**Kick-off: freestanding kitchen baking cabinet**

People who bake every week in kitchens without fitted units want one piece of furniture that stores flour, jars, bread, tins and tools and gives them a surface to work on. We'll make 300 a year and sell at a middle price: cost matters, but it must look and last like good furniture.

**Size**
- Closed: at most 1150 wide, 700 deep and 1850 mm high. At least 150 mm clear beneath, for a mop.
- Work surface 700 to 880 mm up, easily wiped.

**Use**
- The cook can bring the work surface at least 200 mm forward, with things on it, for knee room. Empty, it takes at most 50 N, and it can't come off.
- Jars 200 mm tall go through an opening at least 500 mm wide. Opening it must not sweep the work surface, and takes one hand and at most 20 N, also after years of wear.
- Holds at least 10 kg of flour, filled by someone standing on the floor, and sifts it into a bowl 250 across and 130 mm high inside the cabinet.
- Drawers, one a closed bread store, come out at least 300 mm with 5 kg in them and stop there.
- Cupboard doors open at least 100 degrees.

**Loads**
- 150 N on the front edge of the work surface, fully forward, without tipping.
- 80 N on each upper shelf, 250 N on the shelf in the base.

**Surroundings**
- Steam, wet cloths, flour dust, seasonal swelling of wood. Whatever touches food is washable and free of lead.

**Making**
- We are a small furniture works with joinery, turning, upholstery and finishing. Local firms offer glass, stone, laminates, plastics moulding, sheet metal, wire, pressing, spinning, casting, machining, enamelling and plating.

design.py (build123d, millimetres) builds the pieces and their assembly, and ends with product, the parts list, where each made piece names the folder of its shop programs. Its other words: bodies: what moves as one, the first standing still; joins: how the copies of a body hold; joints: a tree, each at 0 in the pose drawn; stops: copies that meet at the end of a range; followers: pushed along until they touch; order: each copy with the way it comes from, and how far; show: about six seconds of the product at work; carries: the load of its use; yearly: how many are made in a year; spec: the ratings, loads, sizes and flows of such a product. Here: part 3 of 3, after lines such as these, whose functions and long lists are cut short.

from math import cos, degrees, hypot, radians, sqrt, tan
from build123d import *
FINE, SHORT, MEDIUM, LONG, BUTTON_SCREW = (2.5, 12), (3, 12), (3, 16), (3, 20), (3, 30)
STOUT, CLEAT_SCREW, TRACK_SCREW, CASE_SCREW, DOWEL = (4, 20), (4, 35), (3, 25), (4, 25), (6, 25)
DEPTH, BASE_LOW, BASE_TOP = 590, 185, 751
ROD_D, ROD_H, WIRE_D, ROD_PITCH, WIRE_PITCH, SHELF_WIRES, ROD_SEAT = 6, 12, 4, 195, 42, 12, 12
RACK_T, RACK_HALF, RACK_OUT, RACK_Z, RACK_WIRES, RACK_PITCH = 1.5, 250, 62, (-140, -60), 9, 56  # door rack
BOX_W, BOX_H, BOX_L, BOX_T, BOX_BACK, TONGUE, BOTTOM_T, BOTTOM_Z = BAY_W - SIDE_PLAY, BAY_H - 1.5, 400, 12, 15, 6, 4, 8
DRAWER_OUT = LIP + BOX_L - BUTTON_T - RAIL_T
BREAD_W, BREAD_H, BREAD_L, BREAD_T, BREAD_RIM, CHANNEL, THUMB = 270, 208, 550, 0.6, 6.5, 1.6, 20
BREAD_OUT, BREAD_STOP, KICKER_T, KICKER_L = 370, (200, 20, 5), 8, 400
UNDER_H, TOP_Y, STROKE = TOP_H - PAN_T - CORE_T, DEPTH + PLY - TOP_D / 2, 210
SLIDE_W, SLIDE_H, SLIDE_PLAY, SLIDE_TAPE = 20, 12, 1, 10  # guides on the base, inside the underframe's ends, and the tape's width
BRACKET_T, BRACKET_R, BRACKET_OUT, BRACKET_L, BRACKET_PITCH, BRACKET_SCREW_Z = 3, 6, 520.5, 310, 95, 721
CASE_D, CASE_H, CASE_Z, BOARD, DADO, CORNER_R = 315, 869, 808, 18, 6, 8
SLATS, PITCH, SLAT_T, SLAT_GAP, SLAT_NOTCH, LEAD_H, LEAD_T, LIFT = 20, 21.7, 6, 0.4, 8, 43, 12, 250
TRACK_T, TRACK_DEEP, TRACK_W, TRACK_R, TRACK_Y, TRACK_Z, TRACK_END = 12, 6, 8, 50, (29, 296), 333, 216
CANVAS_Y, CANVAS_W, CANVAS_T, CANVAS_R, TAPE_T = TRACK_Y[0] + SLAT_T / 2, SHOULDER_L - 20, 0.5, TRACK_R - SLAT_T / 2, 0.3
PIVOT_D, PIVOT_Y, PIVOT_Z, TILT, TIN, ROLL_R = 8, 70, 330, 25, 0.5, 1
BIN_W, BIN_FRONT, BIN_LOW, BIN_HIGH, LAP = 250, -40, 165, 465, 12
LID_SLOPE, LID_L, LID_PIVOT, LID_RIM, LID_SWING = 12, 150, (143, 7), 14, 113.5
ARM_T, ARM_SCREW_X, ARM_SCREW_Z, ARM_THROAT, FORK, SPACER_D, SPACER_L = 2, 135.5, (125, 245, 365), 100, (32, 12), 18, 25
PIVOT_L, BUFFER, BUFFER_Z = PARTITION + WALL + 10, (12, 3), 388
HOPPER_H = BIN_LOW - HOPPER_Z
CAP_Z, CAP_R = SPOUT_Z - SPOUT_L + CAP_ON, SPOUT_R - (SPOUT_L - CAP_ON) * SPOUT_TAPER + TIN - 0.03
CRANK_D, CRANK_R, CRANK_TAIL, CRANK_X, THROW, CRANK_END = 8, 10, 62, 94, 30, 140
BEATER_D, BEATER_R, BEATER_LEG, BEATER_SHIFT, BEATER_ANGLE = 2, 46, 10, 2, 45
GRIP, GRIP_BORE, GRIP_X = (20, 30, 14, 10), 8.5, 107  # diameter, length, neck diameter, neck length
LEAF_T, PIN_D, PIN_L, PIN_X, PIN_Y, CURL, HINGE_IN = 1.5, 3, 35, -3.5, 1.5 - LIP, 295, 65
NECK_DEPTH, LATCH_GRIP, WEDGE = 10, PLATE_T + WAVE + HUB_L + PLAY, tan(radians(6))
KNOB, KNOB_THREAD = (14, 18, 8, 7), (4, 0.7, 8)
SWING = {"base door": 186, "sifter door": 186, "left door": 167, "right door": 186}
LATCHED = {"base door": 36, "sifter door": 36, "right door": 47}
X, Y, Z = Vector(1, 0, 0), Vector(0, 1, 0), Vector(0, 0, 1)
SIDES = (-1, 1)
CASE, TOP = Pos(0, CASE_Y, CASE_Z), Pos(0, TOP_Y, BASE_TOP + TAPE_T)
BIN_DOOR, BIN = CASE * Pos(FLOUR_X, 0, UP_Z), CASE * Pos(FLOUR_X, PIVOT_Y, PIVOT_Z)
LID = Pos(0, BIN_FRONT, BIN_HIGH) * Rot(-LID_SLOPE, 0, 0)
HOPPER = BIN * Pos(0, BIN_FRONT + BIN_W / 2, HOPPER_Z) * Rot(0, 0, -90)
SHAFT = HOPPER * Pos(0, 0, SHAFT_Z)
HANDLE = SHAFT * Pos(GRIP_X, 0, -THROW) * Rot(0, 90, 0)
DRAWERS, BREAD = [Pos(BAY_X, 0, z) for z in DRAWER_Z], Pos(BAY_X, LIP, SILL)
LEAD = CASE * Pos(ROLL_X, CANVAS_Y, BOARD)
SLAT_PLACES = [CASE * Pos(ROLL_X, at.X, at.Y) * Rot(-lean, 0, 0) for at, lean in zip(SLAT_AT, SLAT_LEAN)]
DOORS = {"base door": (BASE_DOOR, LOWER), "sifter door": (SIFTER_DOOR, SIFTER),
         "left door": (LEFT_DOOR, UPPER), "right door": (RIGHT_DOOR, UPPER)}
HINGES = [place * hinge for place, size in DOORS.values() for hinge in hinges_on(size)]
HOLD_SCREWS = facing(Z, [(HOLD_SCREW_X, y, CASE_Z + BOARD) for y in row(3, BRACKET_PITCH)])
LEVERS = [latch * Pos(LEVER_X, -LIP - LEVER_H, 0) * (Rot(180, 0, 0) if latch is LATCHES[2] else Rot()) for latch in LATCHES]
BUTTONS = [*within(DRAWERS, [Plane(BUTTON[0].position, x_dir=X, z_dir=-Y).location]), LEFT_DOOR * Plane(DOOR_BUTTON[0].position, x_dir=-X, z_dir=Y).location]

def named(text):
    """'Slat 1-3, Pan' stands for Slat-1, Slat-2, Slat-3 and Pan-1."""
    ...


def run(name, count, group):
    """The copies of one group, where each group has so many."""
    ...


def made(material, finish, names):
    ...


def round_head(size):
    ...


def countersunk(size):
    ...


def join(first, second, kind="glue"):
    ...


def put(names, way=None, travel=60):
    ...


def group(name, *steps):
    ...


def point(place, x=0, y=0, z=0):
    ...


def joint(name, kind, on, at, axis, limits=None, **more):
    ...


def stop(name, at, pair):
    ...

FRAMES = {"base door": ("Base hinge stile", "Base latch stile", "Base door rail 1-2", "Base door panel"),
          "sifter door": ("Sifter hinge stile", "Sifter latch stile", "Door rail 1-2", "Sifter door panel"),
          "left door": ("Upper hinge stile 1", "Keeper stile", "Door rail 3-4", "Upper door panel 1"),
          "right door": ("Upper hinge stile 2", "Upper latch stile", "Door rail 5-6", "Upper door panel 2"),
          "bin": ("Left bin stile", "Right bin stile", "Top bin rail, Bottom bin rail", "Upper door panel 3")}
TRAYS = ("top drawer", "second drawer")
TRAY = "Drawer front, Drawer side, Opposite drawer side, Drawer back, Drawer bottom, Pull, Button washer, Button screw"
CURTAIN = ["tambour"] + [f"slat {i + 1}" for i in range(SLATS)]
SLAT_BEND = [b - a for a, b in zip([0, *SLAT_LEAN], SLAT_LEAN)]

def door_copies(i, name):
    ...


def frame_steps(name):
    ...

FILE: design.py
def door_steps(name):
    """Hinges and latch are put together and screwed to the door, which is then hung."""
    i = list(DOORS).index(name)
    steps = frame_steps(name)
    for n in (2 * i + 1, 2 * i + 2):
        steps += [group(f"hinge {n}", put(f"Door leaf {n}"), put(f"Frame leaf {n}", X * (1 if name == "right door" else -1)), put(f"Hinge pin {n}", Z)), put(f"@hinge {n}", -Y)]
    steps += [put(run("Leaf screw", 6, i), -Y)]
    if name in LATCHED:
        n = list(LATCHED).index(name) + 1
        steps += [group(f"latch {n}", put(f"Latch plate {n}"), *[put(f"{piece} {n}", -Y) for piece in ("Wave washer", "Latch lever", "Latch rivet")]),
                  put(f"@latch {n}", -Y), put(run("Latch screw", 2, n - 1), -Y)]
    if name == "base door":
        steps += [group("rack", put("Rack band 1-2"), put(run("Rack wire", RACK_WIRES, 0), -Y, 80), put("Rack floor bar 1-2", Z, 150)),
                  put("@rack", Y, 80), put("Rack screw 1-4", Y)]
    if name == "left door":
        steps += [put("Astragal", Y)]
    return [group(name, *steps), put(f"@{name}", -Y, 100), put(run("Frame screw", 4, i), -Y)]


def drawer_steps(i):
    """It goes in with its button turned down."""
    n = i + 1
    return [group(TRAYS[i], put(f"Drawer bottom {n}"), put(f"Drawer back {n}", Y), put(f"Drawer side {n}", X), put(f"Opposite drawer side {n}", -X),
                  put(f"Drawer front {n}", -Y), put(f"Pull {n}", -Y), put(run("Pull screw", 2, i), -Y),
                  *[put(f"{piece} {n}", -Y) for piece in ("Turn button", "Button washer", "Button screw")]),
            put(f"@{TRAYS[i]}", -Y, DEPTH)]


STAIN = "#40100a mahogany"
product = {
    "name": "Kitchen baking cabinet with tambour",
    "yearly": 300,
    "pieces": {
        **made("maple", STAIN, "Front left leg, Front right leg, Rear left leg, Rear right leg, Long rail, Opposite long rail, Front upright, Rear upright, "
               "Divider, Lower side rail, Upper side rail, Drawer front, Deep front, Underframe rail, Rear underframe rail, Underframe end, Left face stile, Right face stile, "
               "Face upright, Top face rail, Bottom face rail, Flour bay rail, Tambour rail, Lead rail, Slat, Base hinge stile, Base latch stile, "
               "Base door rail, Sifter hinge stile, Sifter latch stile, Upper hinge stile, Keeper stile, Upper latch stile, Door rail, Left bin stile, "
               "Right bin stile, Top bin rail, Bottom bin rail, Astragal, Crank grip"),
        **made("maple", "maple", "Runner, Kicker, Kicker strip, Floor runner, Top guide, Cleat, Drawer side, Opposite drawer side, Drawer back, Turn button, Bearer, Stop strip, Spacer"),
        **made("plywood", STAIN, "Side panel, Base floor, Base back, Left side, Right side, Partition, Case floor, Case top, Cupboard floor, Cupboard shelf, "
               "Case back, Left track, Right track, Base door panel, Sifter door panel, Upper door panel"),
        **made("plywood", "maple", "Base partition, Dust top, Drawer bottom, Top core"),
        **made("felt", "#25261f felt", "Felt strip, Drag pad"),
        **made("steel DC01", "#f2f2ee paint", "Pan"),
        **made("steel DC01", "#25261f paint", "Bracket"),
        **made("steel DC01", "tin", "Bread box, Bread box end, Bread box lid, Rack band, Left bin side, Right bin side, "
               "Bin back, Bin front, Bin roof, Bin lid, Hopper, Hopper side, Left bin arm, Right bin arm, Sifter cup, Sifter cap"),
        **made("mild steel S235", "tin", "Shelf rod, Shelf wire, Rack wire, Rack floor bar, Bread box stop, Pivot rod, Crank, Beater"),
        "Hold-down strip": {**made("steel DC01", "nickel", "Hold-down strip")["Hold-down strip"],
                            "threads": [{"male": False, "d": CASE_SCREW[0], "pitch": 0.7, "from": point(screw, z=-BOARD - BRACKET_T),
                                         "to": point(screw, z=-BOARD - 2 * BRACKET_T)} for screw in HOLD_SCREWS]},
        **made("mild steel S235", "nickel", "Frame leaf, Door leaf, Latch plate, Narrow keeper, Offset keeper, Flush keeper"),
        **made("brass CC754S", "nickel", "Pull, Latch lever"),
        "Knob": {**made("brass C360", "nickel", "Knob")["Knob"],
                 "threads": [{"male": False, "d": KNOB_THREAD[0], "pitch": KNOB_THREAD[1], "from": [0, 0, 0], "to": [0, 0, KNOB_THREAD[2]]}]},
        **made("brass C260", "brass", "Nameplate"),
        **{f"{use} screw": round_head(size) for size, uses in ((FINE, "Frame, Leaf, Latch, Keeper"), (SHORT, "Bread box, Rack, Arm, Tambour"), (MEDIUM, "Pull"),
                                                              (LONG, "Rim"), (BUTTON_SCREW, "Button"), (STOUT, "Bracket")) for use in uses.split(", ")},
        **{f"{use} screw": countersunk(size) for use, size in (("Cleat", CLEAT_SCREW), ("Strip", CLEAT_SCREW), ("Core", LONG), ("Track", TRACK_SCREW), ("Back", LONG))},
        "Knob screw": {"bought": "ISO7045 M4x25"}, "Sifter screw": {"bought": "ISO7045 M3x8"}, "Sifter nut": {"bought": "DIN466 M3"},
        "Hold-down screw": {"bought": "ISO7045 M{}x{}".format(*CASE_SCREW)}, "Hold-down washer": {"bought": "ISO7089 M4"}, "Bin buffer": {"bought": "FOOT {}x{}".format(*BUFFER)},
        "Rim washer": {"bought": "fibre washer 3.2 x 9 x 1.5", "material": "phenolic laminate", "finish": "#8a3b2a plastic"},
        "Crank bush": {"bought": "flanged bronze bush 8 x 10 x 5.5", "material": "bronze", "finish": "bronze"},
        "Canvas": {"bought": f"cotton duck, one sheet {CANVAS_W:g} x {(SLATS + 1) * PITCH:.0f}", "material": "fabric", "finish": "#cdbf9f fabric"},
        "Glide tape": {"bought": f"self-adhesive nylon drawer tape {TRACK_DEEP} x {TAPE_T}", "material": "PA6", "finish": "#e8e4d8 plastic"},
        "Slide tape": {"bought": f"self-adhesive nylon drawer tape {SLIDE_TAPE} x {TAPE_T}", "material": "PA6", "finish": "#e8e4d8 plastic"},
        "Push nut": {"bought": "push-on retaining clip for 8 mm shaft", "material": "spring steel", "finish": "zinc steel"},
        "Hinge pin": {"bought": "ISO2338 3x35"}, "Latch rivet": {"bought": f"RIVET 4x{LATCH_GRIP:g}"}, "Lid rivet": {"bought": "RIVET 3x1.5"},
        "Wave washer": {"bought": "DIN137 M4"}, "Button washer": {"bought": "DIN137 M3"}, "Crank collar": {"bought": "ISO7089 M8"},
        "Dowel": {"bought": "beech dowel {} x {}".format(*DOWEL), "material": "beech", "finish": "beech"},
        "Back nail": {"bought": "wire nail 1.6 x 25", "material": "steel", "finish": "steel"},
        "Nameplate nail": {"bought": "brass escutcheon nail 1.2 x 10", "material": "brass", "finish": "brass"},
        "Gauze": {"bought": "tinned wire gauze strainer dome 108.8, 24 mesh", "material": "steel", "finish": "tin", "grams": 25},
    },
    "bodies": {
        "frame": [],
        "worktop": named("Pan, Top core, Rim screw 1-4, Rim washer 1-8, Underframe rail, Rear underframe rail, Underframe end 1-2, Bearer 1-2, "
                         "Core screw 1-6, Stop strip 1-2, Strip screw 1-6"),
        **{name: [f"{piece}-{i + 1}" for piece in TRAY.split(", ")] + named(run("Pull screw", 2, i)) for i, name in enumerate(TRAYS)},
        **{f"{name} button": [f"Turn button-{i + 1}"] for i, name in enumerate([*TRAYS, "left door"])},
        "bread drawer": named("Deep front, Bread box, Bread box end 1-2, Bread box stop, Bread box screw 1-4, Pull 3, Pull screw 5-6"),
        "bread lid": ["Bread box lid-1"],
        **{name: door_copies(i, name) for i, name in enumerate(DOORS)},
        **{f"{name} latch": [f"Latch lever-{i + 1}"] for i, name in enumerate(LATCHED)},
        "bin": named(", ".join(FRAMES["bin"]) + ", Knob, Knob screw, Left bin side, Right bin side, Bin back, Bin front, Bin roof, "
                     "Lid rivet 1-2, Hopper, Hopper side 1-2, Left bin arm, Right bin arm, Arm screw 1-6, Sifter cup, Crank bush 1-2, Gauze, Sifter screw 1-4, Sifter nut 1-4"),
        "bin lid": ["Bin lid-1"], "cap": ["Sifter cap-1"],
        "crank": named("Crank, Beater 1-2, Crank collar 1-3, Push nut"), "grip": ["Crank grip-1"],
        "tambour": named(f"Lead rail, Drag pad 1-2, Canvas {SLATS + 1}, Pull 4, Tambour screw 1-2"),
        **{f"slat {i}": [f"Slat-{i}", f"Canvas-{i}"] for i in range(1, SLATS + 1)},
    },
    "joins": [
        *join("Long rail 1, Opposite long rail 1", "Front left leg, Front right leg, Front upright"),
        *join("Long rail 2, Opposite long rail 2", "Rear left leg, Rear right leg, Rear upright, Base back"),
        *join("Divider 1-2", "Front right leg, Front upright"), *join("Divider 3-4", "Rear right leg, Rear upright"),
        *join("Lower side rail 1, Upper side rail 1", "Front left leg, Rear left leg"), *join("Lower side rail 2, Upper side rail 2", "Front right leg, Rear right leg"),
        *join("Base floor", "Long rail 1, Opposite long rail 2, Lower side rail 1-2, Floor runner 1-2"),
        *join("Runner 1, Runner 3", "Divider 1, Divider 3"), *join("Runner 2, Runner 4", "Divider 2, Divider 4"),
        *join("Dust top", "Opposite long rail 1, Long rail 2, Kicker 1-2, Top guide 1-2"), *join("Base partition", "Front upright, Rear upright"),
        *join("Slide tape 1", "Upper side rail 1, Front left leg, Rear left leg"), *join("Slide tape 2", "Upper side rail 2, Front right leg, Rear right leg"),
        *join("Slide tape 3", "Opposite long rail 1"), *join("Slide tape 4", "Top guide 1"), *join("Slide tape 5", "Top guide 2"),
        *join("Top guide 1", "Upper side rail 1"), *join("Top guide 2", "Upper side rail 2"), *join("Kicker strip 1", "Runner 2"), *join("Kicker strip 2", "Runner 4"),
        *join("Shelf rod 1-3", run("Shelf wire", SHELF_WIRES, 0), "weld"), *join("Rack band 1-2, Rack floor bar 1-2", run("Rack wire", RACK_WIRES, 0), "weld"),  # resistance welds
        *join("Shelf rod 1-3", "Cleat 1-2", "rests"),
        *[pair for n in (1, 2) for pair in join(f"Drawer side {n}, Opposite drawer side {n}", f"Drawer front {n}, Drawer back {n}")],
        *join("Bread box", "Bread box end 1-2, Bread box stop", "solder"),  # all solder is lead-free
        *join("Underframe rail, Rear underframe rail, Top core", "Underframe end 1-2, Bearer 1-2"), *join("Top core", "Underframe rail, Rear underframe rail"),
        *join("Felt strip 1", "Hold-down strip 1"), *join("Felt strip 2", "Hold-down strip 2"),
        *join("Case floor, Case top", "Left side, Right side, Partition"), *join("Cupboard floor, Cupboard shelf", "Partition, Right side"),
        *join("Top face rail, Bottom face rail", "Left face stile, Right face stile, Face upright"),
        *join("Flour bay rail", "Left face stile, Face upright"), *join("Tambour rail", "Right face stile, Face upright, Cupboard floor"),
        *join("Top face rail", "Case top"), *join("Bottom face rail", "Case floor"),
        *[pair for i, (stile, side) in enumerate((("Left face stile", "Left side"), ("Face upright", "Partition"), ("Right face stile", "Right side")))
          for pair in join(stile, side) + join(run("Dowel", 2, i), f"{stile}, {side}")],
        *join(f"Canvas {SLATS + 1}, Drag pad 1-2", "Lead rail"), *[pair for n in range(1, SLATS + 1) for pair in join(f"Canvas {n}", f"Slat {n}")],
        *join("Glide tape 1", "Left track"), *join("Glide tape 2", "Right track"), *join("Astragal", "Keeper stile"),
        *join("Spacer 1", "Left side"), *join("Spacer 2", "Partition"), *join("Bin buffer 1-2", "Flour bay rail"),
        *[pair for left, right, rails, panel in FRAMES.values() for pair in join(f"{left}, {right}, {panel}", rails)],
        # The seams are lapped; solder also fills the bend reliefs at their ends, which are drawn open
        *join("Bin roof", "Bin back", "solder"),
        *join("Left bin side, Right bin side", "Bin front, Bin back, Bin roof", "solder"), *join("Bin front, Bin back, Hopper side 1-2", "Hopper", "solder"),
        *join("Hopper side 1", "Left bin side, Sifter screw 1-2", "solder"), *join("Hopper side 2", "Right bin side, Sifter screw 3-4", "solder"),
        *join("Left bin side", "Left bin arm", "solder"), *join("Right bin side", "Right bin arm", "solder"),
        *join("Gauze, Crank bush 1-2", "Sifter cup", "solder"), *join("Crank", "Beater 1-2, Crank collar 1-3", "solder"), *join("Push nut", "Crank", "clamp"),
        *[pair for n in range(1, 9) for pair in join(f"Hinge pin {n}", f"Door leaf {n}", "crimp")],  # the middle knuckle is closed on its pin
    ],
    "joints": [
        joint("worktop", "slide", "frame", point(TOP), -Y, [0, STROKE]),
        # With its button turned down a drawer comes right out; the range is that with the button up
        *[joint(name, "slide", "frame", point(DRAWERS[i], y=BOX_L / 2), -Y, [0, DRAWER_OUT]) for i, name in enumerate(TRAYS)],
        *[joint(f"{name} button", "hinge", name, point(BUTTONS[i]), Y, holds_by=named(f"Button washer {i + 1}, Turn button {i + 1}"))
          for i, name in enumerate([*TRAYS, "left door"])],
        joint("bread drawer", "slide", "frame", point(BREAD, y=BREAD_L / 2), -Y, [0, BREAD_OUT]),
        joint("bread lid", "slide", "bread drawer", point(BREAD, 0, BREAD_L / 2, BREAD_H), Y, [0, BREAD_OUT + 1], after={"bread drawer": BREAD_OUT}),
        *[joint(name, "hinge", "frame", point(HINGES[2 * i], PIN_X, PIN_Y), Z if name == "right door" else -Z, [0, SWING[name]],
                after={f"{name} latch": LATCHED[name]} if name in LATCHED else {"right door": 90, "left door button": 180})
          for i, name in enumerate(DOORS)],
        *[joint(f"{name} latch", "hinge", name, point(LEVERS[i]), Y if name == "right door" else -Y, [0, LATCHED[name]],
                holds_by=named(f"Wave washer {i + 1}, Latch lever {i + 1}")) for i, name in enumerate(LATCHED)],
        # Empty or full, the bin goes over centre: its weight keeps it shut, and keeps it open
        joint("bin", "hinge", "frame", point(BIN), X, [0, TILT]),
        joint("bin lid", "hinge", "bin", point(BIN * LID, 0, *LID_PIVOT), -X, [0, LID_SWING], after={"bin": TILT}, holds_by="hand"),
        joint("crank", "hinge", "bin", point(SHAFT), Y, after={"sifter door latch": LATCHED["sifter door"], "sifter door": 110}, holds_by="hand"),
        joint("grip", "hinge", "crank", point(HANDLE, z=GRIP[1] / 2), Y),
        joint("cap", "slide", "bin", point(HOPPER, z=CAP_Z), -Z, [0, 15], comes_out=True, holds_by=named("Sifter cap, Sifter cup")),
        # The slats beyond the bends and the pads keep it where it is left in the upper half of its lift; lower down it sinks shut
        joint("tambour", "slide", "frame", point(LEAD, 0, -SLAT_T / 2, LEAD_H / 2), Z, [0, LIFT], holds_by=named("Drag pad 1, Left track")),
        *[joint(CURTAIN[i + 1], "hinge", CURTAIN[i], point(SLAT_PLACES[i]), -X, [-7.5 - bend, 35 - bend], flexes=f"Canvas-{i + 1}")
          for i, bend in enumerate(SLAT_BEND)],
    ],
    "followers": [{"joint": f"slat {i}", "between": [f"Slat-{i}", "Glide tape-2"], "toward": -1} for i in range(1, SLATS + 1)],
    "stops": [
        stop("worktop", 0, "Stop strip 1, Long rail 2"), stop("worktop", STROKE, "Stop strip 1, Opposite long rail 1"),
        stop("top drawer", DRAWER_OUT, "Turn button 1, Opposite long rail 1"), stop("second drawer", DRAWER_OUT, "Turn button 2, Divider 1"),
        stop("bin", 0, "Top bin rail, Top face rail"), stop("bin", TILT, "Left bin arm, Bin buffer 1"),
        stop("bread drawer", BREAD_OUT, "Bread box stop, Long rail 1"), stop("bread lid", 0, "Bread box lid, Deep front"),
        stop("tambour", 0, "Lead rail, Case floor"), stop("tambour", LIFT, f"Slat {SLATS}, Right track"),
    ],
    "order": [
        put("Long rail 1"), put("Front upright", Z), put("Opposite long rail 1", Z), put("Divider 1-2", X), put("Front right leg", X), put("Front left leg", -X),
        put("Lower side rail 1-2, Upper side rail 1-2", Y), put("Side panel 1-2", Y, DEPTH), put("Base floor", Y, DEPTH), put("Floor runner 1-2", Z), put("Runner 1-4", Y),
        put("Base partition", Y, DEPTH), put("Dust top", Y, DEPTH), put("Kicker 1-2", -Z),
        group("rear frame", put("Opposite long rail 2"), put("Rear upright", Z), put("Long rail 2", Z), put("Divider 3-4", X), put("Rear right leg", X), put("Rear left leg", -X)),
        put("@rear frame", Y), put("Top guide 1-2", Z),
        put("Cleat 1", X), put("Cleat screw 1-2", X), put("Cleat 2", -X), put("Cleat screw 3-4", -X),
        group("shelf", put("Shelf rod 1-3"), put(run("Shelf wire", SHELF_WIRES, 0), Z)), put("@shelf", Z, 100),
        group("bread drawer", put("Bread box"), put("Bread box end 1", -Y), put("Bread box end 2", Y), put("Bread box stop", -Z), put("Deep front", -Y), put("Bread box screw 1-4", Y),
              put("Pull 3", -Y), put("Pull screw 5-6", -Y), put("Bread box lid", Y, DEPTH)),
        {"put": ["@bread drawer"], "path": [list(Y * (2 - BREAD_OUT)), list(Z * (BREAD_STOP[2] + 1)), list(Y * -BREAD_OUT)]},
        put("Kicker strip 1-2", Y, DEPTH), put("Base back", Y), put("Back nail 1-8", Y), *drawer_steps(1), *drawer_steps(0),
        *door_steps("base door"), put("Narrow keeper", -Z), put("Keeper screw 1-2", -Y),
        group("worktop", put("Underframe end 1-2, Bearer 1-2"), put("Underframe rail", -Y), put("Rear underframe rail", Y), put("Top core", Z), put("Core screw 1-6", Z),
              put("Pan", Z), put("Rim washer 1-4", -Z), put("Rim washer 5-6", -X), put("Rim washer 7-8", X), put("Rim screw 1-2", -X), put("Rim screw 3-4", X),
              put("Stop strip 1-2", -Z), put("Strip screw 1-6", -Z)),
        put("Slide tape 4", -X), put("Slide tape 5", X), put("Slide tape 1-3", Z),

        put("@worktop", Z), put("Bracket 1", X), put("Bracket 2", -X), put("Bracket screw 1-3", X), put("Bracket screw 4-6", -X),
        *[step for n in (1, 2) for step in (group(f"strip {n}", put(f"Hold-down strip {n}"), put(f"Felt strip {n}", -Z)), put(f"@strip {n}", Y, CASE_D))],
        group("upper case", put("Case floor"), put("Partition", Z), put("Case top", Z), put("Cupboard floor, Cupboard shelf", X), put("Right side", X), put("Left side", -X),
              put("Dowel 1-6", -Y),
              group("face frame", put("Face upright"), put("Top face rail", Z), put("Bottom face rail", -Z), put("Flour bay rail", -X), put("Tambour rail", X),
                    put("Left face stile", -X), put("Right face stile", X)),
              put("@face frame", -Y), put("Nameplate", -Y), put("Nameplate nail 1-2", -Y),
              put("Spacer 1", X), put("Spacer 2", -X), put("Pivot rod", X, PIVOT_L), put("Bin buffer 1-2", Y),
              group("bin", put("Hopper"), put("Hopper side 1-2", Z, HOPPER_H + LAP), put("Sifter screw 1-4", Z, 15), put("Bin front", -Y), put("Bin back", Y),
                    put("Left bin side", -X), put("Right bin side", X), put("Bin roof", Z), put("Left bin arm", -X), put("Right bin arm", X),
                    put("Bin lid", Z), put("Lid rivet 1", -X), put("Lid rivet 2", X)),
              {"put": ["@bin"], "path": [list(Z * 2 * FORK[1]), list(Y * CASE_D)]},
              group("bin front", *frame_steps("bin"), put("Knob", -Y), put("Knob screw", Y)), put("@bin front", -Y), put("Arm screw 1-6", Y, CASE_D),
              group("sifter", put("Sifter cup"), put("Gauze", Z, 100), put("Crank bush 1", Y), put("Crank bush 2", -Y), put("Crank collar 2", -Y), put("Crank", -Y, 140),
                    put("Crank collar 1", Y),
                    *[{"put": [f"Beater-{i + 1}"], "path": [point(Rot(0, -s * BEATER_ANGLE, 0), z=CRANK_D + 1), list(Z * 80)]} for i, s in enumerate(SIDES)],
                    put("Crank collar 3", -Y), put("Crank grip", -Y), put("Push nut", -Y), put("Sifter cap", -Z)),
              {"put": ["@sifter"], "path": [list(Z * -20), list(Y * -CASE_D)]}, put("Sifter nut 1-4", -Z, 130),
              group("tambour", put(f"Lead rail, Slat 1-{SLATS}"), *[put(f"Canvas {n + 1}", Y - Z) for n in range(SLATS + 1)], put("Drag pad 1", -X), put("Drag pad 2", X),
                    *[step for n, name, way in ((1, "Left track", -X), (2, "Right track", X))
                      for step in (group(name, put(name), put(f"Glide tape {n}", -way)), put(f"@{name}", way))]),
              put("@tambour", Y, CASE_D), put("Track screw 1-4", X), put("Track screw 5-8", -X),
              put("Pull 4", -Y), put("Tambour screw 1-2", -Y),
              *door_steps("sifter door"), put("Offset keeper", -Z), put("Keeper screw 3-4", -Y),
              *door_steps("left door"), put("Turn button 3", Y), put("Button washer 3", Y), put("Button screw 3", Y),
              *door_steps("right door"), put("Flush keeper", -Z), put("Keeper screw 5-6", -Y)),
        put("@upper case", Z), put("Hold-down washer 1-6", Z), put("Hold-down screw 1-6", Z), put("Case back", Y), put("Back screw 1-10", Y),
    ],
    "show": [
        {"move": {"tambour": LIFT, **{f"{name} latch": angle for name, angle in LATCHED.items()}}, "seconds": 1.4},
        {"move": {"worktop": STROKE, "sifter door": 110, "right door": 100, "base door": 100, "bin": TILT}, "seconds": 1.2},
        {"move": {"bin lid": LID_SWING, "second drawer": 300, "bread drawer": BREAD_OUT}, "seconds": 0.8},
        {"move": {"bin lid": 0, "second drawer": 0, "bread drawer": 0}, "seconds": 0.7},
        {"move": {"bin": 0}, "seconds": 0.6},
        {"move": {"crank": 720}, "seconds": 1.5, "steady": True},
    ],
    "carries": [{"on": ["Pan-1"], "newtons": 200}, {"on": ["Cupboard shelf-1"], "newtons": 100}, {"on": ["Cupboard floor-1"], "newtons": 100},
                {"on": named(run("Shelf wire", SHELF_WIRES, 0)), "newtons": 320}, {"on": ["Hopper-1"], "newtons": 145}],
    "spec": {"size": [1041, 635, 1676]},
}
